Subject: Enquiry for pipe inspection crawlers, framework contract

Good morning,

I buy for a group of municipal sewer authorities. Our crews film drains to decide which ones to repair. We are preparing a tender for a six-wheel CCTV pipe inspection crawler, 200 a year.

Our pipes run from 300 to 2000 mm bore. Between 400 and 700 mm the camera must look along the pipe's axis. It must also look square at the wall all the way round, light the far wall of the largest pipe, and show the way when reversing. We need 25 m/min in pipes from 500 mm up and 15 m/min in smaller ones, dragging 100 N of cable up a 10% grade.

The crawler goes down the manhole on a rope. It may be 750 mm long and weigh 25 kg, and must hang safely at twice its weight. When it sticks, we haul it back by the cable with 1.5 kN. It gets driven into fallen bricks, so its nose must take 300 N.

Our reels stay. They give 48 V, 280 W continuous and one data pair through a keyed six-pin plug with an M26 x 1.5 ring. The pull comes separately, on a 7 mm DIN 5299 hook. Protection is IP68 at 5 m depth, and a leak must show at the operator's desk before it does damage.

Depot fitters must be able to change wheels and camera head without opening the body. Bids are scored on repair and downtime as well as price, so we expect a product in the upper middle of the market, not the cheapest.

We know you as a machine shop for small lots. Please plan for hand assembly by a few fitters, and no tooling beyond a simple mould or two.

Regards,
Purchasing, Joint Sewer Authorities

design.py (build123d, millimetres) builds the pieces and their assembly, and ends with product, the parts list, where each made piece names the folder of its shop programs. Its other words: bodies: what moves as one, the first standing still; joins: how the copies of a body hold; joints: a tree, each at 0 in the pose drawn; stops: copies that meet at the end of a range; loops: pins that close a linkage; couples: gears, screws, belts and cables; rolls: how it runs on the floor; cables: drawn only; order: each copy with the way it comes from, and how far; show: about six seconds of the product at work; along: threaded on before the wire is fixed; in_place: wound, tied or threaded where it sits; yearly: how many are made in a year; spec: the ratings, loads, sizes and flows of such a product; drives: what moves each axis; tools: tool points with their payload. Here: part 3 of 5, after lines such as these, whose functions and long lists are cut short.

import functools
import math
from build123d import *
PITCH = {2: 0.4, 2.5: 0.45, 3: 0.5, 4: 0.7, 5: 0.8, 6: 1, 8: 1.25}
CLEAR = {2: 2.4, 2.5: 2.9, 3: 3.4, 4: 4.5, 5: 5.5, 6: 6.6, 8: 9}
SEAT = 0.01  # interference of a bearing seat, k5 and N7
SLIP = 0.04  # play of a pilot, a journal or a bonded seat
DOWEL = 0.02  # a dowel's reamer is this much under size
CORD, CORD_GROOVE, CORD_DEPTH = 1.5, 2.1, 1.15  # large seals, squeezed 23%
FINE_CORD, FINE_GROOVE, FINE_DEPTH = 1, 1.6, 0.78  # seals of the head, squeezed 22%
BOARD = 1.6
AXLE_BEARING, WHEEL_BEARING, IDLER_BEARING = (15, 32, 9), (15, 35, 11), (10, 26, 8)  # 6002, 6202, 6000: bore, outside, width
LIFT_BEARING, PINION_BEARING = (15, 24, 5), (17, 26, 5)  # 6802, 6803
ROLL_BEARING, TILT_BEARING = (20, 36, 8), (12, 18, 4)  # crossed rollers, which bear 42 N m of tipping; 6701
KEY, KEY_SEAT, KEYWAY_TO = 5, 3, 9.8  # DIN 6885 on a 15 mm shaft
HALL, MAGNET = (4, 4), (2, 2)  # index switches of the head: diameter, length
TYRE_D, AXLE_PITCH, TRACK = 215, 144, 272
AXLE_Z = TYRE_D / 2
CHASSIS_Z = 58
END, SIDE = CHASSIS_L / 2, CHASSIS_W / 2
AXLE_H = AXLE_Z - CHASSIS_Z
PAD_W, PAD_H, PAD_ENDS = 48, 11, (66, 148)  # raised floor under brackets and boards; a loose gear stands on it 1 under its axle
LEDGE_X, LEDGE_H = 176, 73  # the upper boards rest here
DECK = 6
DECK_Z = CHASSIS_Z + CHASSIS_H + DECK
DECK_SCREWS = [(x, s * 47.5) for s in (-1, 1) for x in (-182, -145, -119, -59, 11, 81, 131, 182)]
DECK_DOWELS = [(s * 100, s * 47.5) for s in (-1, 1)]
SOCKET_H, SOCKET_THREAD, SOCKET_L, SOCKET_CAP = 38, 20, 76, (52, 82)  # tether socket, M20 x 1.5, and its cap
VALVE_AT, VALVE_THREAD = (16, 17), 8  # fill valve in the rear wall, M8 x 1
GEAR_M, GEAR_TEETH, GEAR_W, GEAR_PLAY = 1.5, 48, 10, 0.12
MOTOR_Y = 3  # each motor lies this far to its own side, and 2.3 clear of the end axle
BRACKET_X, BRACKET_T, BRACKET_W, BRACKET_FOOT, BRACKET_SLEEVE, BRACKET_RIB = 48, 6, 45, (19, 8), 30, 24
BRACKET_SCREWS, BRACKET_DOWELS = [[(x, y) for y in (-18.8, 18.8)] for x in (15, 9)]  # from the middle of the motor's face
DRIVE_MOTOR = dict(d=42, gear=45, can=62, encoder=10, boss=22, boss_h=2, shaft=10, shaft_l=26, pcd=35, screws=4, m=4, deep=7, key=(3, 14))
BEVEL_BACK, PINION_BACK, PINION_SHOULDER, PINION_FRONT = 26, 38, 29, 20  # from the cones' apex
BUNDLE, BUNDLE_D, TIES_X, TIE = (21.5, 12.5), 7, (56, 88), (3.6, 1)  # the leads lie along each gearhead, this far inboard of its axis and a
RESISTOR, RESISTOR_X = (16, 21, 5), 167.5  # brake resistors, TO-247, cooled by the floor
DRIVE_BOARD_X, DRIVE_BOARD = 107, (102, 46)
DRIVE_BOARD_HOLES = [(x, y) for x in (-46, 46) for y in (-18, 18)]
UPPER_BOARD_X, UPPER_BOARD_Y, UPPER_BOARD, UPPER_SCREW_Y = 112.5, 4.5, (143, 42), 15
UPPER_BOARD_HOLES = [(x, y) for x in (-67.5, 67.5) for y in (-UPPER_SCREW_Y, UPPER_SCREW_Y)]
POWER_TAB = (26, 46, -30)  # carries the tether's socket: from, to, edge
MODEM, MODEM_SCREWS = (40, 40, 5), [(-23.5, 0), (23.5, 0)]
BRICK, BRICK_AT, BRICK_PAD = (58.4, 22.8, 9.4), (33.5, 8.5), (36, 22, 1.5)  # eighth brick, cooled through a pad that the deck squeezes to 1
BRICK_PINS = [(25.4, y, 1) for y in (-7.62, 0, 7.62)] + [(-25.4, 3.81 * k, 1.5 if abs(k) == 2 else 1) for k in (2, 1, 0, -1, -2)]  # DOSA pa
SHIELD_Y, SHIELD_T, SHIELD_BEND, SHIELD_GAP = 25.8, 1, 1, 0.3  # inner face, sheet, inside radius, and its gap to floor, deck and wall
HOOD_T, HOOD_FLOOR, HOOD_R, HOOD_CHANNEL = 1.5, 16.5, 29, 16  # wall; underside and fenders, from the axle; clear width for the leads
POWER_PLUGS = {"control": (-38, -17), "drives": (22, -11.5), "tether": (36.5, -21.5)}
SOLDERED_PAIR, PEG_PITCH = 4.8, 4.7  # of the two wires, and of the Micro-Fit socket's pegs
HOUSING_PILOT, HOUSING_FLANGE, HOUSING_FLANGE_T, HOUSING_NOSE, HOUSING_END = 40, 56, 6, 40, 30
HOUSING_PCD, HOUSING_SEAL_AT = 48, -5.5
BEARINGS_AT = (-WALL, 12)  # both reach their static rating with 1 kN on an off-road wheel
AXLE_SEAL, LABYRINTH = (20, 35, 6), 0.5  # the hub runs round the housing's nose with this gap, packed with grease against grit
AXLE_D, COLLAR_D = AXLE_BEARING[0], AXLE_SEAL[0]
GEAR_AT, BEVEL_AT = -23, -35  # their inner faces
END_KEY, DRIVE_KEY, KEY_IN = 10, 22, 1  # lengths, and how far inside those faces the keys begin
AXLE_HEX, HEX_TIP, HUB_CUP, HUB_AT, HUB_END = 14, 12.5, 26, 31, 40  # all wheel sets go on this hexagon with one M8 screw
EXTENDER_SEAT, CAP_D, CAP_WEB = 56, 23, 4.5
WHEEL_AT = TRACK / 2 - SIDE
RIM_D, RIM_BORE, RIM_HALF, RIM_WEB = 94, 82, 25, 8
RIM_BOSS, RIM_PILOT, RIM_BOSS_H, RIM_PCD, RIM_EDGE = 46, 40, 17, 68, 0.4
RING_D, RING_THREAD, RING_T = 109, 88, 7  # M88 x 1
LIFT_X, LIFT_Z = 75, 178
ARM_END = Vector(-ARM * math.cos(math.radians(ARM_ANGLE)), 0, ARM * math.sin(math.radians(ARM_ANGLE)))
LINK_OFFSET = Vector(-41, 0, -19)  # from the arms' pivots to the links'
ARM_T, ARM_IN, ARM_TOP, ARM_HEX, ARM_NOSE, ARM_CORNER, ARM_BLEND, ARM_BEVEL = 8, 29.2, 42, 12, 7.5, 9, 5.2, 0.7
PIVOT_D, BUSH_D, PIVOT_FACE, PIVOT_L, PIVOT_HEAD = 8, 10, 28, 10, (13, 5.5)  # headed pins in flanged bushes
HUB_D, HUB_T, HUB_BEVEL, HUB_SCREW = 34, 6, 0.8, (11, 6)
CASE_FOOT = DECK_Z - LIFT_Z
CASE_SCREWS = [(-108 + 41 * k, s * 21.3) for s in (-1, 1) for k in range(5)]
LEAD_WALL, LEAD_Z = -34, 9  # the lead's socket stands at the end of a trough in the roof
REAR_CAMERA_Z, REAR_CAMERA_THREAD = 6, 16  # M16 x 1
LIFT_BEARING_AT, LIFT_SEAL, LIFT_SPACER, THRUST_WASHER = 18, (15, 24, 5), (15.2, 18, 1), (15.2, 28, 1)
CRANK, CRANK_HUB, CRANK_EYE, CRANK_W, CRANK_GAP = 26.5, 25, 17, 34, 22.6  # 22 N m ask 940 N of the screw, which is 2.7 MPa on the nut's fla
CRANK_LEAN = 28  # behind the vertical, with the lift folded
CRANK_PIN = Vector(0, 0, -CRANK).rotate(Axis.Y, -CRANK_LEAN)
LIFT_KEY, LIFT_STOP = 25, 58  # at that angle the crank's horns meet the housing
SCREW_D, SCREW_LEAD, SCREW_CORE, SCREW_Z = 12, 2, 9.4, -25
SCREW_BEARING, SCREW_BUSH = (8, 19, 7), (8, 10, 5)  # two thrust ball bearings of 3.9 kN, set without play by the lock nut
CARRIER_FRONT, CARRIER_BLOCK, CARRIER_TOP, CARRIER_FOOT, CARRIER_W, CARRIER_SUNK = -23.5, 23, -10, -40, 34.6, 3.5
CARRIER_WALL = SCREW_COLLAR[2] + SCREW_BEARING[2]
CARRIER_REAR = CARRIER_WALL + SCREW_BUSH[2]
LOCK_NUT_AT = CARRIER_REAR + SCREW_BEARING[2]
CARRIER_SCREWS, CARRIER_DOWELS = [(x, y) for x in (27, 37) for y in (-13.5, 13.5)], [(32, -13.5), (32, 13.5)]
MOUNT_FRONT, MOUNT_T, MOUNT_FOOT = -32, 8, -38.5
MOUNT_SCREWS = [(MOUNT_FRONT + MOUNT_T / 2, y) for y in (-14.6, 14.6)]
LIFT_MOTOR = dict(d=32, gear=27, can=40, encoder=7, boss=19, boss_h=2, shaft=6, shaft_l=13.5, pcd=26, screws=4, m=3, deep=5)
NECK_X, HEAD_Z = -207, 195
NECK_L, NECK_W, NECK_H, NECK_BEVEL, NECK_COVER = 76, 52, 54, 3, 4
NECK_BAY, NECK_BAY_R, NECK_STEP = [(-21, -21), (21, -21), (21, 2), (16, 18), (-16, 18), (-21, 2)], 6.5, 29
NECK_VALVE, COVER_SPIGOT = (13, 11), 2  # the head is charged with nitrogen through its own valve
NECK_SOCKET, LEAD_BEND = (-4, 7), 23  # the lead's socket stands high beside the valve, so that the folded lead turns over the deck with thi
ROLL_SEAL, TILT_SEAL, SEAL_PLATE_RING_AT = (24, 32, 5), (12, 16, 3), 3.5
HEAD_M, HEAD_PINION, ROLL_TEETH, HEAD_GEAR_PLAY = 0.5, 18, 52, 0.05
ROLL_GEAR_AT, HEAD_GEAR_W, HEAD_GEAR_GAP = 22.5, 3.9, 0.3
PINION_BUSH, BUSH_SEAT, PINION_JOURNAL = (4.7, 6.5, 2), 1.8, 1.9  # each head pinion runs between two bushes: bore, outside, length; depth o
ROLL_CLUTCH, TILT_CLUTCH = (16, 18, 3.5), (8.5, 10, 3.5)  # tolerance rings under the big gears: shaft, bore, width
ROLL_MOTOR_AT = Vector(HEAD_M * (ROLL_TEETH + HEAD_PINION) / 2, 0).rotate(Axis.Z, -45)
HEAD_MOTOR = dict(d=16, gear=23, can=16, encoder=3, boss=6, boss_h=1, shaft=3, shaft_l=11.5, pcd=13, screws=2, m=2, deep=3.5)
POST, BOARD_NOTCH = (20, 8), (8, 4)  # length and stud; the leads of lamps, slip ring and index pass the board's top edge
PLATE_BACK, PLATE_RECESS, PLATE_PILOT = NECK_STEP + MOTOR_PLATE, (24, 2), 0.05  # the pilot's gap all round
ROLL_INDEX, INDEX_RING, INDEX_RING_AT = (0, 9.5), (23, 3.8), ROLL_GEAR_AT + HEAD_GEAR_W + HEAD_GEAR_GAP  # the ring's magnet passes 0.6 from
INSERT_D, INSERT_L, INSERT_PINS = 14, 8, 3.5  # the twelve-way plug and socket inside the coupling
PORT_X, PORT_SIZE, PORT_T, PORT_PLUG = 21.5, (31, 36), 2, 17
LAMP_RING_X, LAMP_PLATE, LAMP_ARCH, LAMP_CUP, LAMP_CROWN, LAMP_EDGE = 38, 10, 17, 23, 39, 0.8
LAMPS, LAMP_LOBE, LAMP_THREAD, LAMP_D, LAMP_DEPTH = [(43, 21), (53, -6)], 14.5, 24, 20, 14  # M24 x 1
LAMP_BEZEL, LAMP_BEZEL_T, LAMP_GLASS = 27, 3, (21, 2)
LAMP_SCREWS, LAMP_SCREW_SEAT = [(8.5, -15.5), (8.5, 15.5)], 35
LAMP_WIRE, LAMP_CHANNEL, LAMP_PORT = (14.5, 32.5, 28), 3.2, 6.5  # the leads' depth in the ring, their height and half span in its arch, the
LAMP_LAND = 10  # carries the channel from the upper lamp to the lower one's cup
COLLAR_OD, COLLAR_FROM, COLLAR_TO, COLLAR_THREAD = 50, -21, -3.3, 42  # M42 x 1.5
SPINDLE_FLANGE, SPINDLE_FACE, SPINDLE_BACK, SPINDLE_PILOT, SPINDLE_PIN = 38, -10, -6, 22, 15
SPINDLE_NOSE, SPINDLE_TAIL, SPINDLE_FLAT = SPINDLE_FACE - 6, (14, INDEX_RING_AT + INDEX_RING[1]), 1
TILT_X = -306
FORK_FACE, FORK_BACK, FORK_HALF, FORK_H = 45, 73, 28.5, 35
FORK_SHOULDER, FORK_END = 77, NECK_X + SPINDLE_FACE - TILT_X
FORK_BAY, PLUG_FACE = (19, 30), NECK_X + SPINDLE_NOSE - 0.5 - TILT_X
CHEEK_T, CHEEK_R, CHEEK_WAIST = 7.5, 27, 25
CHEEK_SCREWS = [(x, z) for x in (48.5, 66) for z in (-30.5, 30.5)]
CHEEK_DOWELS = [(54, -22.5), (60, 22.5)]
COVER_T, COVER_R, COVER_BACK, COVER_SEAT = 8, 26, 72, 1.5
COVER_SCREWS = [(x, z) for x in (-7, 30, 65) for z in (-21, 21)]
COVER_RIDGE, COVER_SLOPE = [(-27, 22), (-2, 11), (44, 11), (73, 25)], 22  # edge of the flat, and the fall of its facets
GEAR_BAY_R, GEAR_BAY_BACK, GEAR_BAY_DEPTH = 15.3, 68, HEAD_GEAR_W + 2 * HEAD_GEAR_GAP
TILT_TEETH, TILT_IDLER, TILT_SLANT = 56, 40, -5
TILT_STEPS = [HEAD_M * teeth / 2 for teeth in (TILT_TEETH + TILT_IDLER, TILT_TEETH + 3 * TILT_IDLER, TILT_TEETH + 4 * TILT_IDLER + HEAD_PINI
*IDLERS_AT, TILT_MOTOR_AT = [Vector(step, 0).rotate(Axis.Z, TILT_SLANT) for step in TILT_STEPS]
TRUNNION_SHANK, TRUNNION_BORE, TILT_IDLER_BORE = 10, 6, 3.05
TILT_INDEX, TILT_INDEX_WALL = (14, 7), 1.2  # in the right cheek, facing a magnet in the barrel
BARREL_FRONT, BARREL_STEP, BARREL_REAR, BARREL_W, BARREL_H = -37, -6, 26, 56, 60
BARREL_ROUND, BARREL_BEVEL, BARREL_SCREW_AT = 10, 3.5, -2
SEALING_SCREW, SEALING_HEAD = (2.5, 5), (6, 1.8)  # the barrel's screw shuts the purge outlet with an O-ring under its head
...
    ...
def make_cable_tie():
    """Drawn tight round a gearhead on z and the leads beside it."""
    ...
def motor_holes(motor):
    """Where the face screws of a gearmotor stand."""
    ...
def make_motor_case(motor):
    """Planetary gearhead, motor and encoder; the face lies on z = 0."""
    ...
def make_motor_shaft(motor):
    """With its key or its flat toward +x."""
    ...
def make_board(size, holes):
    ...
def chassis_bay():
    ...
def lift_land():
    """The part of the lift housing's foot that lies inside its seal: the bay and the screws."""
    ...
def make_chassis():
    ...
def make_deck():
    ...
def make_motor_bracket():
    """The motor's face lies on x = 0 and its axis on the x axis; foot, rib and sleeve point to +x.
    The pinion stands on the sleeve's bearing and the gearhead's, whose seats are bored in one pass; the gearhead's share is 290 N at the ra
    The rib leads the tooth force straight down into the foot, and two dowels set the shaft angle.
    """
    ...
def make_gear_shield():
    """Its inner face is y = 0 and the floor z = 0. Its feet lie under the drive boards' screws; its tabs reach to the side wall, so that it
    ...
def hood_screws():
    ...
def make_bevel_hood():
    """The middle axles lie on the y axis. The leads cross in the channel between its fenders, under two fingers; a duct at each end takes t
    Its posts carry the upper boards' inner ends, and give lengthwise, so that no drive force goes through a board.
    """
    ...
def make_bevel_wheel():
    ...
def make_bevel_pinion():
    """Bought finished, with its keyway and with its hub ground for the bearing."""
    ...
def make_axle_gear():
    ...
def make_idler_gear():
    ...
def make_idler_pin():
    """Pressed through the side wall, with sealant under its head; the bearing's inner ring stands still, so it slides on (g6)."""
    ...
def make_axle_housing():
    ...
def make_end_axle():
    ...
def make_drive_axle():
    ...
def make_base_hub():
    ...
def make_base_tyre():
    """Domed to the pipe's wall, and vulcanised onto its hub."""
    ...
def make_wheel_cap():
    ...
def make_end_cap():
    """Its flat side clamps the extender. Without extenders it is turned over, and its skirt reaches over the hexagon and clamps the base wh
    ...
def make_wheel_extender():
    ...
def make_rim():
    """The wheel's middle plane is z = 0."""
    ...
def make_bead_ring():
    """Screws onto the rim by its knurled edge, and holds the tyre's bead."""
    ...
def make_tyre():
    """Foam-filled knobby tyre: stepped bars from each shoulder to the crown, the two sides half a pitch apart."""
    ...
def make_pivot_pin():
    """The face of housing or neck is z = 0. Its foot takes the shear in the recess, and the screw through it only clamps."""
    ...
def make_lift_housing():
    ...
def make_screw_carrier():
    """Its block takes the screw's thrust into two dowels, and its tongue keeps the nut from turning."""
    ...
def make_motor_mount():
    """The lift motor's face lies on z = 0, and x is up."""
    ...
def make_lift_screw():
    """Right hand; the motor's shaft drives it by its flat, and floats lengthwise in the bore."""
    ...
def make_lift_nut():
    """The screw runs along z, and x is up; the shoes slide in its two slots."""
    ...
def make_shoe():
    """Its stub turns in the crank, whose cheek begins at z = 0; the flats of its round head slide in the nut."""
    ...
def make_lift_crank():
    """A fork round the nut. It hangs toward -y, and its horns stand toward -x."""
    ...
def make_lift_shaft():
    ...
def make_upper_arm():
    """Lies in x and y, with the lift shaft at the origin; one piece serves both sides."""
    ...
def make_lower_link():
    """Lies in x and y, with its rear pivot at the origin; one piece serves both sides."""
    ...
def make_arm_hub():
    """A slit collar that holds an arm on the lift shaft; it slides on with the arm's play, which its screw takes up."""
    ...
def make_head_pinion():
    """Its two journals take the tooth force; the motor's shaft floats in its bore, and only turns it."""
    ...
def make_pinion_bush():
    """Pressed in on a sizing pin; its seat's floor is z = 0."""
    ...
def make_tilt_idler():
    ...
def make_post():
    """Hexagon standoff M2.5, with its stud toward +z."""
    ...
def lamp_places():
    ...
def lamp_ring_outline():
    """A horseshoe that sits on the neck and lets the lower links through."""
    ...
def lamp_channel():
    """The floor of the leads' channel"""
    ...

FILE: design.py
def make_lamp_ring():
    """Its front is z = 0, its back toward +z, and y is up."""
    with BuildPart() as ring:
        extrude(lamp_ring_outline(), LAMP_PLATE, dir=Z)
        chamfer(ring.edges().group_by(Axis.Z)[0], LAMP_EDGE)
        with BuildSketch(Plane.XY.offset(LAMP_PLATE)):
            Rectangle(2 * LAMPS[0][0], 2 * LAMP_CROWN + 2)
            for s in (-1, 1):
                with Locations((s * LAMPS[0][0], LAMPS[0][1])):
                    Circle(LAMP_LOBE)
            add(lamp_ring_outline(), mode=Mode.INTERSECT)
            Rectangle(4 * LAMPS[0][0], 16, mode=Mode.SUBTRACT)
            with Locations((0, -LAMP_CROWN)):
                Rectangle(4 * LAMPS[0][0], 2 * LAMP_CROWN, mode=Mode.SUBTRACT)
            for s in (-1, 1):
                upper, lower = [Vector(s * y, z) for y, z in LAMPS]
                SlotCenterPoint((upper + lower) / 2, lower, LAMP_LAND)
        extrude(amount=LAMP_ARCH - LAMP_PLATE)
        with Locations(*[(s * LAMPS[1][0], LAMPS[1][1]) for s in (-1, 1)]):
            Cylinder(LAMP_D / 2 + 1.7, LAMP_CUP, align=(Align.CENTER, Align.CENTER, Align.MIN))
        with on(-Z, *lamp_places()):
            stepped_hole((LAMP_THREAD, 6), (LAMP_THREAD - 1, 7.8), (LAMP_D + 0.2, LAMP_DEPTH))
        extrude(lamp_channel(), LAMP_CUP, dir=Z, mode=Mode.SUBTRACT)
        with on(Z, (0, LAMP_WIRE[1], LAMP_ARCH)):
            stepped_hole((LAMP_PORT, LAMP_ARCH - LAMP_SCREWS[0][0] + 2.5))  # the leads are joined in this well
        with on(-Y, (0, NECK_H / 2, LAMP_SCREWS[0][0])):
            stepped_hole((4, LAMP_WIRE[1] - NECK_H / 2))  # and leave it inside the neck's O-ring
        with on(Y, *[(y, LAMP_CROWN, x) for x, y in LAMP_SCREWS]):
            screw_seat(3, LAMP_CROWN - LAMP_SCREW_SEAT, LAMP_CROWN - NECK_H / 2)
    return ring.part


def make_lamp_bezel():
    glass, thick = LAMP_GLASS
    with BuildPart() as bezel:
        revolve(section((18, -5), (LAMP_THREAD, -5, 0.6), (LAMP_THREAD, -1.6), (LAMP_THREAD - 1.6, -1.6), (LAMP_THREAD - 1.6, 0), (LAMP_BEZEL, 0), (LAMP_BEZEL, LAMP_BEZEL_T, 0.8),
                        (glass + 0.1, LAMP_BEZEL_T, 0.4), (glass + 0.1, LAMP_BEZEL_T - thick - 0.4), (18, LAMP_BEZEL_T - thick - 0.4)), Axis.Z)
    return bezel.part


def make_lamp():
    """LED on a metal-core board in its reflector; it shines toward +z."""
    with BuildPart() as lamp:
        revolve(section((0, 0), (LAMP_D, 0), (LAMP_D, LAMP_DEPTH - 5), (17, LAMP_DEPTH - 5), (7, 2), (4, 2), (3, 3.5), (0, 4)), Axis.Z)
    return lamp.part


def make_disc(size):
    """A glass, a magnet or a potted Hall switch."""
    with BuildPart() as disc:
        Cylinder(size[0] / 2, size[1], align=(Align.CENTER, Align.CENTER, Align.MIN))
    return disc.part


# ---- Camera head
def fork_bay():
    return rounded_box(*FORK_BAY, 9.3, (TILT_STEPS[-1], 0))


def gear_bay():
    with BuildSketch() as bay:
        Circle(GEAR_BAY_R)
        Rectangle(GEAR_BAY_BACK, 2 * GEAR_BAY_R, align=(Align.MIN, Align.CENTER))
        fillet(bay.vertices().group_by(Axis.X)[-1], 6)
    return bay.face()


def fork_blank():
    """The turned blank of the fork's body, with z along the roll axis."""
    across = 2 * math.ceil(math.hypot(FORK_HALF, FORK_H))
    return section((0, FORK_FACE), (across, FORK_FACE), (across, FORK_BACK), (COLLAR_OD + 2, FORK_SHOULDER), (COLLAR_THREAD - 2.4, FORK_SHOULDER), (COLLAR_THREAD - 2.4, FORK_SHOULDER + 3),
                   (COLLAR_THREAD, FORK_SHOULDER + 3), (COLLAR_THREAD, FORK_END, 1), (SPINDLE_PILOT, FORK_END, 0.8), (SPINDLE_PILOT, PLUG_FACE), (INSERT_D + SLIP, PLUG_FACE),
                   (INSERT_D + SLIP, PLUG_FACE - INSERT_L), (10, PLUG_FACE - INSERT_L), (10, TILT_STEPS[-1] + 5), (0, TILT_STEPS[-1] + 2))


def make_fork_body():
    """The roll axis is z, and y is up."""
    with BuildPart() as body:
        revolve(fork_blank(), Axis.Z)
        Box(2 * FORK_HALF, 2 * FORK_H, 2 * FORK_END + 2, mode=Mode.INTERSECT)
        side = Plane((FORK_HALF, 0, 0), x_dir=Z, z_dir=-X)
        extrude(side * fork_bay(), 2 * FORK_HALF, dir=-X, mode=Mode.SUBTRACT)
        for s in (-1, 1):
            extrude(side.offset(FORK_HALF * (1 - s)) * seal_groove(fork_bay(), 1.6, FINE_GROOVE), FINE_DEPTH, dir=-s * X, mode=Mode.SUBTRACT)
            with on(s * X, *[(s * FORK_HALF, z, x) for x, z in CHEEK_SCREWS]):
                tapped_hole(2.5, 6)
            with on(s * X, *[(s * FORK_HALF, -s * z, x) for x, z in CHEEK_DOWELS]):
                dowel_hole(3, 4)
        with on(Z, (0, SPINDLE_PIN, FORK_END)):
            stepped_hole((3.05, 5), point=True)
    return body.part


def tilt_motor_screws():
    return [TILT_MOTOR_AT + p for p in motor_holes(HEAD_MOTOR)]


def make_cheek():
    """Its inner face is z = 0; turned half round the roll axis, it serves the other side."""
    with BuildPart() as cheek:
        with BuildSketch():
            Circle(CHEEK_R)
            upper = [(FORK_BACK, FORK_H), (FORK_FACE, FORK_H), (CHEEK_WAIST, CHEEK_R), (0, CHEEK_R)]
            Polygon(*upper, *[(x, -y) for x, y in upper[::-1]], align=None)
        extrude(amount=CHEEK_T)
        with BuildSketch(Plane.YZ):
            for s in (-1, 1):
                Polygon((s * CHEEK_R, CHEEK_T), (s * (FORK_H + 1), 2.3), (s * (FORK_H + 1), CHEEK_T), align=None)
        extrude(amount=FORK_BACK, mode=Mode.SUBTRACT)
        with on(Z, (0, 0, CHEEK_T)):
            stepped_hole((TILT_BEARING[1] - SEAT, TILT_BEARING[2]), (TILT_SEAL[1] - SEAT, CHEEK_T))
            lead_in(TILT_BEARING[1])
        with on(-Z, (0, 0, 0)):
            lead_in(TILT_SEAL[1] - SEAT, 0.3)
        with on(Z, (*TILT_INDEX, CHEEK_T)):
            stepped_hole((HALL[0] + 0.1, CHEEK_T - TILT_INDEX_WALL))
        extrude(Plane.XY.offset(CHEEK_T) * seal_groove(gear_bay(), 1.6, FINE_GROOVE), FINE_DEPTH, dir=-Z, mode=Mode.SUBTRACT)
        with on(Z, *[(x, y, CHEEK_T) for x, y in CHEEK_SCREWS]):
            screw_seat(2.5, CHEEK_T - 2, CHEEK_T)
        with Locations(*COVER_SCREWS):
            Hole(1.25)  # M2.5
        with on(Z, *[p + CHEEK_T * Z for p in IDLERS_AT]):
            dowel_hole(3, 4)
        with on(Z, TILT_MOTOR_AT + CHEEK_T * Z):
            stepped_hole((PINION_BUSH[1], BUSH_SEAT), (HEAD_MOTOR["boss"] + SLIP, CHEEK_T))
        with on(Z, *[p + CHEEK_T * Z for p in tilt_motor_screws()]):
            screw_seat(2, 2.2, CHEEK_T)
        with on(-Z, *CHEEK_DOWELS):
            stepped_hole((3.05, 4.5), point=True)
    return cheek.part


def above(a, b, slope):
    """All that lies over a facet which falls from the cover's top, to the left of the line a to b."""
    a, b = Vector(*a, COVER_T), Vector(*b, COVER_T)
    along = (b - a).normalized()
    return Plane(a, x_dir=along, z_dir=Z.rotate(Axis((0, 0, 0), along), -slope)) * Solid.make_box(400, 400, 50, Plane((-200, -200, 0)))


def make_cheek_cover():
    """On the left, the idlers' pins dowel it to the cheek, and it holds the pinion's outer bush."""
    with BuildPart() as cover:
        with BuildSketch() as outline:
            Circle(COVER_R)
            Rectangle(COVER_BACK, 2 * COVER_R, align=(Align.MIN, Align.CENTER))
            fillet(outline.vertices().group_by(Axis.X)[-1], 2)
        extrude(amount=COVER_T)
        facets = [above(a, b, COVER_SLOPE) for a, b in zip(COVER_RIDGE, COVER_RIDGE[1:])]
        scoop = (facets[0] & facets[1]).solid() & facets[2]
        add([scoop.solid(), scoop.solid().mirror(Plane.XZ)], mode=Mode.SUBTRACT)
        add([above((-12, -1), (-12, 1), 12), above((54, 1), (54, -1), 6)], mode=Mode.SUBTRACT)  # nose and heel
        extrude(gear_bay(), GEAR_BAY_DEPTH, dir=Z, mode=Mode.SUBTRACT)
        with on(-Z, TILT_MOTOR_AT + GEAR_BAY_DEPTH * Z):
            stepped_hole((PINION_BUSH[1], BUSH_SEAT))
        with on(-Z, *[p + GEAR_BAY_DEPTH * Z for p in IDLERS_AT]):
            stepped_hole((3 + DOWEL, BUSH_SEAT), (2.8, BUSH_SEAT + 0.6))
        with on(Z, *[(x, y, COVER_T) for x, y in COVER_SCREWS]):
            screw_seat(2.5, COVER_T - COVER_SEAT, COVER_T)
    return cover.part


def make_trunnion(gear_seat):
    """The barrel's side is z = 0; hardened, for its seal."""
    d, shank, gap = TILT_BEARING[0] + SEAT, TRUNNION_SHANK - SLIP, FORK_HALF - BARREL_W / 2
    end = gap + CHEEK_T + HEAD_GEAR_GAP * bool(gear_seat)
    tip = [(TILT_CLUTCH[0], end), (TILT_CLUTCH[0], end + gear_seat, 0.3)] if gear_seat else []
    with BuildPart() as trunnion:
        revolve(section((TRUNNION_BORE, -7.5, 0.4), (shank, -7.5, 0.5), (shank, 0), (d, 0), (d, end, 0.4), *tip, (TRUNNION_BORE, end + gear_seat, 0.4)), Axis.Z)
    return trunnion.part


def make_drive_trunnion():
    return make_trunnion(HEAD_GEAR_W)


def make_wire_trunnion():
    return make_trunnion(0)


def barrel_outline():
    """The barrel's front: flat sides and a crowned top and bottom."""
    crown, radius = BARREL_H / 2 - 0.5, 75
    with BuildSketch() as outline:
        Rectangle(BARREL_W, BARREL_H)
        for s in (-1, 1):
            with Locations((0, s * (crown - radius))):
                Circle(radius, mode=Mode.INTERSECT)
        fillet(outline.vertices().filter_by(lambda v: abs(v.X) > BARREL_W / 2 - 0.1), 7)
    return outline.face()


def barrel_bay():
    return rounded_box(*BARREL_BAY, BARREL_BAY_R)


def make_barrel():
    """The line of sight is -z, and y is up."""
    with BuildPart() as barrel:
        extrude(Plane.YZ * rounded_box(BARREL_H, 2 * BARREL_REAR, BARREL_ROUND), BARREL_W / 2, both=True)
        chamfer(barrel.faces().filter_by(Axis.X).edges(), BARREL_BEVEL)
        split(bisect_by=Plane.XY.offset(BARREL_STEP))
        extrude(Plane.XY.offset(BARREL_FRONT) * barrel_outline(), BARREL_STEP - BARREL_FRONT, dir=Z)
        extrude(Plane.XY.offset(BARREL_FRONT) * barrel_bay(), BARREL_FLOOR - BARREL_FRONT, dir=Z, mode=Mode.SUBTRACT)
        extrude(Plane.XY.offset(BARREL_FRONT) * seal_groove(barrel_bay(), 1.6, FINE_GROOVE), FINE_DEPTH, dir=Z, mode=Mode.SUBTRACT)
        with on(X, (BARREL_W / 2, 0, 0)):
            stepped_hole((TRUNNION_SHANK, BARREL_W))
        with on(X, (BARREL_W / 2, -TILT_INDEX[1], TILT_INDEX[0])):
            stepped_hole((MAGNET[0] + 0.1, MAGNET[1] + 0.1))
        with on(-Z, *[(y, z, BARREL_FRONT) for y, z in BEZEL_SCREWS]):
            tapped_hole(2, 5)
        with on(Y, (0, BARREL_H / 2, BARREL_SCREW_AT)):
            m, length = SEALING_SCREW
            stepped_hole((m, length + 1.6 * PITCH[m]), (m - PITCH[m], BARREL_H / 2))  # purge outlet
    return barrel.part


def glass_seat(glass, opening):
    """The O-ring is squeezed 22%; pushed hard from behind, the glass comes to rest on the land inside it."""
    d, floor = glass[0] + 0.1, glass[1] + FINE_DEPTH
    stepped_hole((d, floor - GLASS_GROOVE), (opening, BEZEL_PILOT + BEZEL_T))
    add(Solid.revolve(section((d, 0), (d, -floor), (d - 2 * FINE_GROOVE, -floor), (d - 2 * FINE_GROOVE, 0)), 360, Axis.Z), mode=Mode.SUBTRACT)


def make_bezel():
    """Its seat on the barrel is z = 0. The gas charge presses each glass toward its lip."""
    with BuildPart() as bezel:
        extrude(barrel_outline(), BEZEL_T, dir=-Z)
        chamfer(bezel.edges().group_by(Axis.Z)[0], 0.7)
        extrude(rounded_box(BARREL_BAY[0] - 0.1, BARREL_BAY[1] - 0.1, BARREL_BAY_R), BEZEL_PILOT, dir=Z)
        for places, glass, opening in (([(0, 0)], WINDOW, WINDOW_OPENING), (LEDS, LED_GLASS, LED_OPENING)):
            with on(Z, *[(y, z, BEZEL_PILOT) for y, z in places]):
                glass_seat(glass, opening)
            with on(-Z, *[(y, z, -BEZEL_T) for y, z in places]):
                lead_in(opening, OPENING_BEVEL)
        with on(-Z, *[(y, z, -BEZEL_T) for y, z in BEZEL_SCREWS]):
            screw_seat(2, 2, BEZEL_T)
        with on(Z, *[(y, z, BEZEL_PILOT) for y, z in RETAINER_SCREWS]):
            tapped_hole(2, 5 + RETAINER_SUNK - RETAINER_T)
        with on(Z, *[(y, z, BEZEL_PILOT) for y, z in CAMERA_SCREWS]):
            tapped_hole(2, 12 - 2 - CAMERA_AT + BEZEL_PILOT)
    return bezel.part


def make_glass_retainer():
    """Clamps the window and the LEDs' glasses on their O-rings, and leads the LED board's heat into the bezel."""
    with BuildPart() as retainer:
        extrude(rounded_box(BARREL_BAY[0] - 0.6, BARREL_BAY[1] - 0.6, BARREL_BAY_R), RETAINER_T, dir=Z)
        Hole(WINDOW_OPENING / 2)
        with Locations(*LEDS):
            Hole(RETAINER_LED / 2)
        with Locations(*CAMERA_SCREWS):
            Hole(CLEAR[2] / 2)
        with on(Z, *[(y, z, RETAINER_T) for y, z in RETAINER_SCREWS]):
            sunk_seat(2, RETAINER_T, RETAINER_SUNK)
    return retainer.part


def make_desiccant():
    with BuildPart() as pad:
        extrude(rounded_box(*DESICCANT[:2], 2), DESICCANT[2], dir=Z)
    return pad.part


def make_led_board():
    """Its LEDs stand on +z, round the lens."""
    with BuildPart() as board:
        extrude(rounded_box(BARREL_BAY[0] - 1, BARREL_BAY[1] - 1, BARREL_BAY_R - 0.5), BOARD, dir=Z)
        Hole(11)
        with Locations(*CAMERA_SCREWS):
            Hole(1.1)
    return board.part


def make_camera():
    """Zoom block; its flange lies on z = 0 and it looks toward -z."""
    with BuildPart() as camera:
        with Locations((0, 0, 5)):
            Box(*CAMERA, align=(Align.CENTER, Align.CENTER, Align.MIN))
        revolve(section((0, -3), (15, -4), (17, -5.5), (21, -5.5, 0.5), (21, 5), (0, 5)), Axis.Z)
        with BuildSketch():
            SlotCenterPoint((0, 0), CAMERA_SCREWS[1], 5)
        extrude(amount=2)
        with Locations(*CAMERA_SCREWS):
            Hole(CLEAR[2] / 2)
    return camera.part


# ---- Guard, bail, tail and fittings
def make_hoop(d, wall, half, length, flat, thick, wide, flush):
    """A U in x and y with flattened ends: they end at x = 0, and its bow lies toward +x."""
    round_from, offset = flat + 1.2 * d, flush * (d - thick) / 2
    with BuildPart() as hoop:
        with BuildLine():
            Line((round_from, -half), (length - half, -half))
            ThreePointArc((length - half, -half), (length, 0), (length - half, half))
            Line((length - half, half), (round_from, half))
        with BuildSketch(Plane((round_from, -half, 0), z_dir=X)):
            Circle(d / 2)
            if wall:
                Circle(d / 2 - wall, mode=Mode.SUBTRACT)
        sweep()
        for s in (-1, 1):
            pressed = Plane((flat, s * (half - offset), 0), x_dir=Z, z_dir=X)
            with BuildSketch(pressed):
                SlotOverall(wide, thick)
            with BuildSketch(Plane((round_from, s * half, 0), x_dir=Z, z_dir=X)):
                RectangleRounded(d, d, d / 2 - 0.05)
            loft(ruled=True)
            with BuildSketch(pressed):
                SlotOverall(wide, thick)
            extrude(amount=-flat)
    return hoop.part


def make_guard():
    return make_hoop(GUARD_D, GUARD_WALL, GUARD_Y, GUARD_END - GUARD_TIP, GUARD_FLAT, 2 * GUARD_WALL, GUARD_WIDE, True)

def make_guard_foot():
    """The guard's end is the origin, and y is up; its flat is welded into the slot from both sides."""
    front, back, bottom, top = GUARD_FOOT
    with BuildPart() as foot:
        with BuildSketch():
            add(rounded_outline([(front, bottom), (back, bottom), (back, top), (front, top)], 4))
            Rectangle(-2 * front, GUARD_WIDE + 0.2, align=(Align.MAX, Align.CENTER), mode=Mode.SUBTRACT)
        extrude(amount=GUARD_WALL, both=True)
        with Locations(*GUARD_SCREWS):
            Hole(CLEAR[5] / 2)
    return foot.part


def make_bail():
    """The crawler hangs on it in the manhole."""
    with BuildPart() as bail:
        add(make_hoop(BAIL_D, 0, BAIL_Y, BAIL_HEEL + BAIL_REACH, BAIL_FLAT, 0.5 * BAIL_D, 1.65 * BAIL_D, False))
        with on(Y, (BAIL_HEEL, 0, 0)):
            Hole(BAIL_SLEEVE[0] / 2 + 0.1)
    return bail.part


def make_rope_saddle():
    """Lies along z on the bail's bow, and the rope in its waist; its slot opens toward +x."""
    (d, length), (waist, width) = BAIL_EYE, SADDLE_WAIST
    half = [(waist, width / 2), (d, (width + d - waist) / 2), (d, length / 2, 1), (0, length / 2)]
    with BuildPart() as saddle:
        revolve(section(*[(a, -z, *c) for a, z, *c in half[::-1]], *half), Axis.Z)
        with BuildSketch(Plane((SADDLE_RISE - BAIL_D / 2, -BAIL_Y, 0), x_dir=Z, z_dir=X)):
            Circle(BAIL_Y + BAIL_D / 2 + 0.15)
            Circle(BAIL_Y - BAIL_D / 2 - 0.15, mode=Mode.SUBTRACT)
        extrude(amount=d, mode=Mode.SUBTRACT)
    return saddle.part


def make_bail_lug():
    """The bail's pivot is the origin, and y is up."""
    with BuildPart() as lug:
        extrude(rounded_outline([(-20, -25), (16.5, -25), (16.5, -3), (6, 8), (-7, 8), (-20, -12)], 4), LUG_T / 2, dir=Z, both=True)
        Hole(2)  # M4
        with Locations(*LUG_SCREWS):
            Hole(CLEAR[4] / 2)
    return lug.part


def make_tail_fitting():
    """Takes the tether's tow hook, so that no pull reaches the plug; the origin is the deck's rear edge."""
    (length, width, floor), (start, channel, roof) = TAIL_NOTCH, TAIL_CHANNEL
    with BuildPart() as tail:
        with BuildSketch(Plane.XZ) as outline:
            Polygon(*TAIL_OUTLINE, align=None)
            fillet(outline.vertices().sort_by_distance((TAIL_FLANGE, TAIL_UNDER))[0], 4.2)
        extrude(amount=TAIL_W / 2, both=True)
        chamfer(tail.faces().filter_by(Axis.Y).edges().filter_by(lambda e: e.center().X > 0.1), TAIL_BEVEL)
        extrude(Plane.XY.offset(floor) * rounded_box(2 * length, width, 3.2), 40, dir=Z, mode=Mode.SUBTRACT)
        extrude(Plane.XY.offset(roof) * rounded_box(40, channel, 5.2, (start + 20, 0)), 40, dir=-Z, mode=Mode.SUBTRACT)
        with on(Y, (TAIL_PIN[0], 0, TAIL_PIN[1])):
            Hole((TOW_PIN[0] - DOWEL) / 2)
        with on(X, *[(TAIL_FLANGE, y, z) for y, z in TAIL_SCREWS]):
            stepped_hole((CLEAR[5], TAIL_FLANGE))
    return tail.part


def make_tether_socket():
    """Keyed six-pin bulkhead socket with its own O-ring; its M20 thread points to -z."""
    floor = SOCKET_L - 12
    with BuildPart() as socket:
        revolve(section((0, -14), (SOCKET_THREAD, -14, 1), (SOCKET_THREAD, 0), (26, 0), (26, SOCKET_CAP[0] - 6), (29, SOCKET_CAP[0] - 4), (29, SOCKET_CAP[0]), (26, SOCKET_CAP[0]), (26, SOCKET_L, 1),
                        (18, SOCKET_L), (18, floor), (0, floor)), Axis.Z)
        extrude(hexagon(27), 5, dir=Z)
        with Locations((0, 0, floor)):
            with PolarLocations(5, 6):
                Cylinder(0.8, 7, align=(Align.CENTER, Align.CENTER, Align.MIN))
            with Locations((0, 8.7)):
                Box(2.5, 2, 10, align=(Align.CENTER, Align.CENTER, Align.MIN))  # key
    return socket.part


def make_socket_cap():
    start, end = SOCKET_CAP
    with BuildPart() as cap:
        revolve(section((26, start), (33, start, 0.6), (33, end, 2), (0, end), (0, SOCKET_L), (26, SOCKET_L)), Axis.Z)
        with PolarLocations(17.3, 12):
            Cylinder(1.6, 2 * end, mode=Mode.SUBTRACT)
    return cap.part


def make_fill_valve():
    """Schrader valve with its sealing ring and cap."""
    with BuildPart() as valve:
        revolve(section((0, -9), (VALVE_THREAD, -9, 0.6), (VALVE_THREAD, 8), (10, 8), (10, 17, 1.5), (0, 17)), Axis.Z)
        extrude(hexagon(12), 5, dir=Z)
    return valve.part


def make_rear_camera():
    """Sealed bullet camera with its own LEDs and O-ring; it looks toward +z."""
    with BuildPart() as camera:
        revolve(section((0, -22), (14, -22, 0.5), (14, -8), (REAR_CAMERA_THREAD, -7), (REAR_CAMERA_THREAD, 0), (22, 0), (22, 3, 0.8), (15, 3), (14, 2), (7, 2), (5, 2.8), (0, 3)), Axis.Z)
    return camera.part


def make_modem():
    with BuildPart() as modem:
        Box(*MODEM, align=(Align.CENTER, Align.CENTER, Align.MIN))
        with BuildSketch():
            SlotCenterPoint((0, 0), MODEM_SCREWS[1], 7)
        extrude(amount=2)
        with Locations(*MODEM_SCREWS):
            Hole(CLEAR[3] / 2)
    return modem.part


def make_power_brick():
    with BuildPart() as brick:
        extrude(rounded_box(*BRICK[:2], 1), BRICK[2], dir=Z)
        for x, y, d in BRICK_PINS:
            with Locations((x, y)):
                Cylinder(d / 2, BOARD + 1, align=(Align.CENTER, Align.CENTER, Align.MAX))
    return brick.part


def make_thermal_pad():
    with BuildPart() as pad:
        extrude(rounded_box(*BRICK_PAD[:2], 1), BRICK_PAD[2], dir=Z)
    return pad.part


def make_brake_resistor():
    """Its leads leave toward +y."""
    with BuildPart() as resistor:
        with Locations((0, 4)):
            Box(*RESISTOR, align=(Align.CENTER, Align.CENTER, Align.MIN))
        Hole(1.8)
    return resistor.part


def make_drive_board():
    return make_board(DRIVE_BOARD, DRIVE_BOARD_HOLES)


def make_control_board():
    return make_board(UPPER_BOARD, UPPER_BOARD_HOLES)


def make_power_board():
    start, end, edge = POWER_TAB
    with BuildPart() as board:
        add(make_board(UPPER_BOARD, UPPER_BOARD_HOLES))
        extrude(rounded_outline([(start, edge), (end, edge), (end, 0), (start, 0)], 2), BOARD, dir=Z)
        fillet(board.edges().filter_by(Axis.Z).filter_by(lambda e: abs(e.center().Y + UPPER_BOARD[1] / 2) < 0.01 and start - 1 < e.center().X < end + 1), 1)
        for x, y, d in BRICK_PINS:
            with Locations(Vector(BRICK_AT) + Vector(x, y)):
                Hole(d / 2 + 0.15)
        with Locations(POWER_PLUGS["control"]):
            with GridLocations(SOLDERED_PAIR, 0, 2, 1):
                Hole(0.8)
        with Locations(Vector(POWER_PLUGS["drives"]) - 0.35 * X):
            with GridLocations(0, PEG_PITCH, 1, 2):
                Hole(1.5)
    return board.part


# ---- Places
SIDES = (-1, 1)  # left, right
OVER = Rot(180, 0, 0)


def side(s):
    """The right drive is the left one, turned half round."""
    return Rot(0, 0, 90 + 90 * s)


def across(x, z, s, out=0):
    """On side s: z points outward, and y up."""
    return Pos(x, s * out, z) * side(s) * Rot(90, 0, 0)


def upright(x, y, z):
    return Pos(x, y, z) * Rot(90, 0, 0)


def facing(normal, point):
    return Plane(point, z_dir=normal).location


def up(z):
    return Pos(0, 0, z)


def round_about(pcd, count, start):
    return [Pos(Vector(pcd / 2, 0).rotate(Axis.Z, start + 360 * k / count)) for k in range(count)]


FLOOR_Z, UPPER_Z = CHASSIS_Z + PAD_H, CHASSIS_Z + LEDGE_H
AXLES = [across(k * AXLE_PITCH, AXLE_Z, s, SIDE) for s in SIDES for k in (-1, 0, 1)]
END_AXLES, DRIVE_AXLES = [AXLES[k] for k in (0, 2, 3, 5)], [AXLES[1], AXLES[4]]
IDLERS = [across(k * AXLE_PITCH / 2, AXLE_Z, s, SIDE) for s in SIDES for k in (-1, 1)]
WHEELS = [axle * Rot(0, 0, 60 * flats) for axle, flats in zip(END_AXLES, (1, 0, 0, 0))]  # as each sits on its hexagon
CAPS = [axle * up(seat) for axle, seat in zip(AXLES, (EXTENDER_SEAT, HUB_END, EXTENDER_SEAT) * 2)]
APEXES = [across(0, AXLE_Z, s, MOTOR_Y) for s in SIDES]
MOTORS = [apex * Plane((-BRACKET_X, 0, 0), x_dir=Y, z_dir=X).location for apex in APEXES]
PINIONS = [apex * Plane((0, 0, 0), x_dir=Y, z_dir=-X).location for apex in APEXES]
DRIVE_BOARDS, RESISTORS = [[side(s) * Pos(-x, 0, FLOOR_Z + z) for s in SIDES] for x, z in ((DRIVE_BOARD_X, SHIELD_T), (RESISTOR_X, 0))]
BRACKETS = [side(s) * Pos(-BRACKET_X, -MOTOR_Y, AXLE_Z) for s in SIDES]
CONTROL, POWER = [Pos(s * UPPER_BOARD_X, s * UPPER_BOARD_Y, UPPER_Z) for s in SIDES]
LIFT, LIFT_AXIS = Pos(LIFT_X, 0, LIFT_Z), upright(LIFT_X, 0, LIFT_Z)
CRANK_AXIS = LIFT_AXIS * Rot(0, 0, CRANK_LEAN)
SCREW = LIFT * Plane((0, 0, SCREW_Z), x_dir=Z, z_dir=X).location
SCREW_BEARINGS = [SCREW * up(CARRIER_WALL) * OVER, SCREW * up(CARRIER_REAR)]
SHOES = [across(LIFT_X + CRANK_PIN.X, LIFT_Z + CRANK_PIN.Z, s, CRANK_GAP / 2) for s in SIDES]
ARM_TIP, LINK_ROOT = LIFT.position + ARM_END, LIFT.position + LINK_OFFSET
LINK_TIP = LINK_ROOT + ARM_END
PIVOTS = [(p, s) for p in (LINK_ROOT, LINK_TIP, ARM_TIP) for s in SIDES]
HUBS = [upright(LIFT_X, s * (ARM_IN + ARM_T + HUB_T / 2), LIFT_Z) for s in SIDES]
NECK = Pos(NECK_X, 0, HEAD_Z)
ROLL = NECK * Plane.YZ.location
PORT = NECK * Pos(PORT_X, 0, NECK_H / 2 - PORT_T)
ROLL_MOTOR = ROLL * Pos(ROLL_MOTOR_AT) * up(PLATE_BACK) * Rot(0, 0, -45) * OVER
HEAD_BOARD = ROLL * up(PLATE_BACK + POST[0])
LAMP_FACES = [ROLL * Pos(y, z, LAMP_RING_X) * OVER for y, z in lamp_places()]
HEAD = Pos(TILT_X, 0, HEAD_Z) * Plane.YZ.location
CHEEKS = [Pos(TILT_X, 0, HEAD_Z) * Rot(90 + 90 * s, 0, 0) * upright(0, -FORK_HALF, 0) for s in SIDES]
TRUNNIONS = [cheek * up(BARREL_W / 2 - FORK_HALF) for cheek in CHEEKS]
TILT_GEARS = CHEEKS[0] * up(CHEEK_T + HEAD_GEAR_GAP)
HEAD_SHAFTS = [ROLL_MOTOR * Rot(0, 0, 180), CHEEKS[0] * Pos(TILT_MOTOR_AT) * Rot(0, 0, TILT_SLANT + 180 / HEAD_PINION)]
HEAD_PINIONS = [place * up(z) for place, z in zip(HEAD_SHAFTS, (PLATE_BACK - ROLL_GEAR_AT - HEAD_GEAR_W, CHEEK_T + HEAD_GEAR_GAP))]
PINION_BUSHES = [place * end * up(-HEAD_GEAR_GAP - BUSH_SEAT) for place in HEAD_PINIONS for end in (Pos(), up(HEAD_GEAR_W) * OVER)]  # the motor's side first
BEZEL = HEAD * up(BARREL_FRONT)
LED_BOARD = BEZEL * up(LED_BOARD_BACK) * Rot(0, 180, 0)
GLASSES = BEZEL * up(BEZEL_PILOT - WINDOW[1])
OUTLET = HEAD * facing(Y, (0, BARREL_H / 2, BARREL_SCREW_AT))
LUGS = [upright(BAIL_X, s * (SIDE + LUG_T / 2), BAIL_Z) for s in SIDES]
BAIL = Pos(BAIL_X, 0, BAIL_Z) * Rot(0, BAIL_DROOP, 0)
SOCKET = facing(X, (END, 0, CHASSIS_Z + SOCKET_H))
NECK_BACK = ROLL * up(NECK_L + NECK_COVER)
LEAD_SOCKETS = [LIFT * facing(-X, (LEAD_WALL, 0, LEAD_Z)), NECK_BACK * Pos(NECK_SOCKET)]
INDEXES = [ROLL * Pos(*ROLL_INDEX, NECK_STEP + PLATE_RECESS[1]), CHEEKS[1] * Pos(*TILT_INDEX, TILT_INDEX_WALL)]
MAGNETS = [ROLL * facing(-Z, (*ROLL_INDEX, SPINDLE_TAIL[1] - 0.1)), HEAD * facing(-X, (BARREL_W / 2 - 0.1, -TILT_INDEX[1], TILT_INDEX[0]))]


if __name__ == "__main__":
    cap_screw, button_screw, sunk_screw, dowel, o_ring = map(functools.cache, (make_cap_screw, make_button_screw, make_sunk_screw, make_dowel, make_o_ring))
    inner_ring, outer_ring, circlip, key = map(functools.cache, (make_inner_ring, make_outer_ring, make_circlip, make_key))
    axle_housing, end_axle, drive_axle, axle_gear, idler_gear, idler_pin = make_axle_housing(), make_end_axle(), make_drive_axle(), make_axle_gear(), make_idler_gear(), make_idler_pin()
    bevel_wheel, bevel_pinion, motor_bracket, gear_shield, drive_board = make_bevel_wheel(), make_bevel_pinion(), make_motor_bracket(), make_gear_shield(), make_drive_board()
    drive_motor, drive_motor_shaft, cable_tie, brake_resistor = make_motor_case(DRIVE_MOTOR), make_motor_shaft(DRIVE_MOTOR), make_cable_tie(), make_brake_resistor()
    shoe, thrust_bearing, thrust_ring, thrust_washer = make_shoe(), make_thrust_bearing(), make_thrust_ring(), make_ring(*THRUST_WASHER)
    axle_seal, lift_seal, lift_spacer, bail_sleeve = make_lip_seal(AXLE_SEAL), make_lip_seal(LIFT_SEAL), make_ring(*LIFT_SPACER), make_ring(4.2, *BAIL_SLEEVE)
    base_hub, base_tyre, wheel_cap, end_cap, wheel_extender, rim, bead_ring, tyre = make_base_hub(), make_base_tyre(), make_wheel_cap(), make_end_cap(), make_wheel_extender(), make_rim(), make_bead_ring(), make_tyre()
    upper_arm, lower_link, arm_hub, pivot_bush, pivot_pin = make_upper_arm(), make_lower_link(), make_arm_hub(), make_flanged_bush(), make_pivot_pin()
    lead_socket, socket_nut, camera_spacer, tapping_screw = make_lead_socket(), make_socket_nut(), make_ring(*CAMERA_SPACER), make_tapping_screw()
    head_motor, head_motor_shaft, head_pinion, pinion_bush, tilt_idler = make_motor_case(HEAD_MOTOR), make_motor_shaft(HEAD_MOTOR), make_head_pinion(), make_pinion_bush(), make_tilt_idler()
    lamp, lamp_bezel, lamp_glass, led_glass = make_lamp(), make_lamp_bezel(), make_disc(LAMP_GLASS), make_disc(LED_GLASS)
    tilt_seal, index_switch, magnet, fill_valve = make_lip_seal(TILT_SEAL), make_disc(HALL), make_disc(MAGNET), make_fill_valve()
    cheek, cheek_cover, bail_lug, guard_foot, post = make_cheek(), make_cheek_cover(), make_bail_lug(), make_guard_foot(), make_post()
    fork_cord, cover_cord = make_cord(fork_bay(), 1.6, FINE_CORD), make_cord(gear_bay(), 1.6, FINE_CORD)
    sunk, fine_sunk = CORD_DEPTH - CORD / 2, FINE_DEPTH - FINE_CORD / 2
    in_seat = Plane((AXLE_D / 2 - KEY_SEAT, 0, 0), x_dir=Z, z_dir=X).location
    assembly = Compound(children=[
        up(CHASSIS_Z) * make_chassis(),  # Chassis-1
        up(DECK_Z - DECK) * make_deck(),  # Deck-1
        up(DECK_Z - DECK - sunk) * make_cord(chassis_bay(), 2, CORD),  # Deck seal-1
        *[Pos(x, y, DECK_Z - 3) * cap_screw(3, 10) for x, y in DECK_SCREWS],  # Deck screw
        *[Pos(x, y, DECK_Z - DECK - 5) * dowel(2.5, 8) for x, y in DECK_DOWELS],  # Deck dowel
        *[axle * axle_housing for axle in AXLES],  # Axle housing
        *[axle * up(HOUSING_SEAL_AT) * o_ring(37.5) for axle in AXLES],  # Housing O-ring
        *[axle * place * up(HOUSING_FLANGE_T) * cap_screw(4, 12) for axle in AXLES for place in round_about(HOUSING_PCD, 4, 45)],  # Housing screw
        *[axle * up(BEARINGS_AT[0]) * outer_ring(AXLE_BEARING) for axle in AXLES],  # Axle bearing
        *[axle * up(BEARINGS_AT[0]) * inner_ring(AXLE_BEARING) for axle in AXLES],  # Axle bearing ring
        *[axle * up(BEARINGS_AT[1]) * outer_ring(WHEEL_BEARING) for axle in AXLES],  # Wheel bearing
        *[axle * up(BEARINGS_AT[1]) * inner_ring(WHEEL_BEARING) for axle in AXLES],  # Wheel bearing ring
        *[axle * up(HOUSING_END - 0.5) * OVER * axle_seal for axle in AXLES],  # Axle seal
        *[axle * end_axle for axle in END_AXLES],  # End axle
        *[axle * drive_axle for axle in DRIVE_AXLES],  # Drive axle
        *[axle * up(GEAR_AT + KEY_IN + END_KEY / 2) * in_seat * key(END_KEY) for axle in END_AXLES],  # End key
        *[axle * up(BEVEL_AT + KEY_IN + DRIVE_KEY / 2) * in_seat * key(DRIVE_KEY) for axle in DRIVE_AXLES],  # Drive key
        *[axle * up(GEAR_AT) * axle_gear for axle in AXLES],  # Axle gear
        *[axle * up(z - 1.1) * circlip(14.3, 1, 3.6) for axle, z in zip(AXLES, (GEAR_AT, BEVEL_AT, GEAR_AT) * 2)],  # Axle circlip
        *[idler * idler_pin for idler in IDLERS],  # Idler pin
        *[idler * up(GEAR_AT) * Rot(0, 0, 180 / GEAR_TEETH) * idler_gear for idler in IDLERS],  # Idler gear
        *[idler * up(GEAR_AT + 1) * outer_ring(IDLER_BEARING) for idler in IDLERS],  # Idler bearing
        *[idler * up(GEAR_AT + 1) * inner_ring(IDLER_BEARING) for idler in IDLERS],  # Idler bearing ring
        *[idler * up(GEAR_AT - 0.1) * circlip(9.6, 1, 3.3) for idler in IDLERS],  # Idler circlip
        *[apex * bevel_wheel for apex in APEXES],  # Bevel wheel
        *[place * bevel_pinion for place in PINIONS],  # Bevel pinion
        *[place * up(PINION_SHOULDER) * outer_ring(PINION_BEARING) for place in PINIONS],  # Pinion bearing
        *[place * up(PINION_SHOULDER) * inner_ring(PINION_BEARING) for place in PINIONS],  # Pinion bearing ring
        *[place * drive_motor for place in MOTORS],  # Drive motor
        *[place * drive_motor_shaft for place in MOTORS],  # Drive motor shaft
        *[place * Pos(p) * up(BRACKET_T) * cap_screw(4, 12) for place in MOTORS for p in motor_holes(DRIVE_MOTOR)],  # Drive motor screw
        *[place * motor_bracket for place in BRACKETS],  # Motor bracket
        *[place * Pos(x, y, PAD_H - AXLE_H - 6) * dowel(4, 16) for place in BRACKETS for x, y in BRACKET_DOWELS],  # Bracket dowel
        *[place * Pos(x, y, PAD_H - AXLE_H + BRACKET_FOOT[1]) * cap_screw(4, 14) for place in BRACKETS for x, y in BRACKET_SCREWS],  # Bracket screw
        *[side(-s) * Pos(0, SHIELD_Y, FLOOR_Z) * gear_shield for s in SIDES],  # Gear shield
        up(AXLE_Z) * make_bevel_hood(),  # Bevel hood-1
        *[Pos(x, y, AXLE_Z + HOOD_FLOOR + HOOD_T) * button_screw(3, 6) for x, y in hood_screws()],  # Hood screw
        *[place * drive_board for place in DRIVE_BOARDS],  # Drive board
        *[place * Pos(x, y, BOARD) * cap_screw(3, 8) for place in DRIVE_BOARDS for x, y in DRIVE_BOARD_HOLES],  # Drive board screw
        *[place * brake_resistor for place in RESISTORS],  # Brake resistor
        *[place * up(RESISTOR[2]) * cap_screw(3, 10) for place in RESISTORS],  # Resistor screw
        *[side(s) * Pos(-x, -MOTOR_Y, AXLE_Z) * Plane.YZ.location * cable_tie for s in SIDES for x in TIES_X],  # Cable tie
        up(FLOOR_Z) * make_modem(),  # Modem-1
        *[Pos(x, y, FLOOR_Z + 2) * cap_screw(3, 8) for x, y in MODEM_SCREWS],  # Modem screw
        CONTROL * make_control_board(),  # Control board-1
        POWER * make_power_board(),  # Power board-1
        POWER * Pos(*BRICK_AT, BOARD) * make_power_brick(),  # Power brick-1
        POWER * Pos(BRICK_AT[0] + (BRICK[0] - BRICK_PAD[0]) / 2, BRICK_AT[1], BOARD + BRICK[2]) * make_thermal_pad(),  # Thermal pad-1
        *[place * Pos(x, y, BOARD) * cap_screw(3, 6) for place in (CONTROL, POWER) for x, y in UPPER_BOARD_HOLES if x * place.position.X > 0],  # Upper board screw
        *[place * Pos(x, y, BOARD) * tapping_screw for place in (CONTROL, POWER) for x, y in UPPER_BOARD_HOLES if x * place.position.X < 0],  # Hood post screw
        SOCKET * make_tether_socket(),  # Tether socket-1
        SOCKET * make_socket_cap(),  # Socket cap-1
        *[place * fill_valve for place in (up(CHASSIS_Z) * facing(X, (END, *VALVE_AT)), NECK_BACK * Pos(NECK_VALVE))],  # Fill valve
        *[axle * base_hub for axle in AXLES],  # Base hub
        *[axle * base_tyre for axle in AXLES],  # Base tyre
        *[axle * up(HUB_END) * wheel_cap for axle in DRIVE_AXLES],  # Wheel cap
        *[axle * up(EXTENDER_SEAT) * end_cap for axle in END_AXLES],  # End cap
        *[place * up(CAP_WEB) * cap_screw(8, 16) for place in CAPS],  # Axle screw
        *[axle * wheel_extender for axle in WHEELS],  # Wheel extender
        *[axle * up(WHEEL_AT) * rim for axle in WHEELS],  # Rim
        *[axle * up(WHEEL_AT) * tyre for axle in WHEELS],  # Tyre
        *[axle * up(WHEEL_AT) * turn * up(RIM_HALF - RING_T) * bead_ring for axle in WHEELS for turn in (OVER, Rot())],  # Bead ring
        *[axle * place * up(WHEEL_AT + RIM_WEB) * cap_screw(5, 16) for axle in WHEELS for place in round_about(RIM_PCD, 4, 0)],  # Rim screw
        LIFT * make_lift_housing(),  # Lift housing-1
        LIFT * up(CASE_FOOT + sunk) * make_cord(lift_land(), 2, CORD),  # Lift housing seal-1
        *[Pos(LIFT_X + x, y, DECK_Z - DECK) * OVER * sunk_screw(3, 12) for x, y in CASE_SCREWS],  # Lift housing screw
        LIFT * make_screw_carrier(),  # Screw carrier-1
        *[LIFT * Pos(x, y, CARRIER_FOOT + CARRIER_SUNK) * OVER * cap_screw(3, 35) for x, y in CARRIER_SCREWS],  # Carrier screw
        *[LIFT * Pos(x, y, CARRIER_TOP - 6) * dowel(4, 10) for x, y in CARRIER_DOWELS],  # Carrier dowel
        SCREW * make_lift_screw(),  # Lift screw-1
        SCREW * up(CRANK_PIN.X) * make_lift_nut(),  # Lift nut-1
        *[place * shoe for place in SHOES],  # Shoe
        *[place * thrust_bearing for place in SCREW_BEARINGS],  # Thrust bearing
        *[place * up(SCREW_BEARING[2] - 2) * thrust_ring for place in SCREW_BEARINGS],  # Thrust bearing ring
        SCREW * up(CARRIER_WALL) * make_ring(SCREW_BUSH[0] + 0.02, *SCREW_BUSH[1:]),  # Screw bush-1
        SCREW * up(LOCK_NUT_AT) * make_lock_nut(),  # Lock nut-1
        SCREW * up(MOUNT_FRONT) * make_motor_mount(),  # Motor mount-1
        *[LIFT * Pos(x, y, MOUNT_FOOT) * OVER * cap_screw(3, 35) for x, y in MOUNT_SCREWS],  # Mount screw
        SCREW * up(MOUNT_FRONT) * make_motor_case(LIFT_MOTOR),  # Lift motor-1
        SCREW * up(MOUNT_FRONT) * make_motor_shaft(LIFT_MOTOR),  # Lift motor shaft-1
        *[SCREW * Pos(p) * up(MOUNT_FRONT + MOUNT_T / 2) * cap_screw(3, 8) for p in motor_holes(LIFT_MOTOR)],  # Lift motor screw
        CRANK_AXIS * make_lift_crank(),  # Lift crank-1
        CRANK_AXIS * make_lift_shaft(),  # Lift shaft-1
        CRANK_AXIS * in_seat * key(LIFT_KEY),  # Lift key-1
        *[across(LIFT_X, LIFT_Z, s, CRANK_W / 2) * lift_spacer for s in SIDES],  # Lift spacer
        *[across(LIFT_X, LIFT_Z, s, LIFT_BEARING_AT) * outer_ring(LIFT_BEARING) for s in SIDES],  # Lift bearing
        *[across(LIFT_X, LIFT_Z, s, LIFT_BEARING_AT) * inner_ring(LIFT_BEARING) for s in SIDES],  # Lift bearing ring
        *[across(LIFT_X, LIFT_Z, s, PIVOT_FACE) * OVER * lift_seal for s in SIDES],  # Lift seal
        *[across(LIFT_X, LIFT_Z, s, ARM_IN) * OVER * thrust_washer for s in SIDES],  # Thrust washer
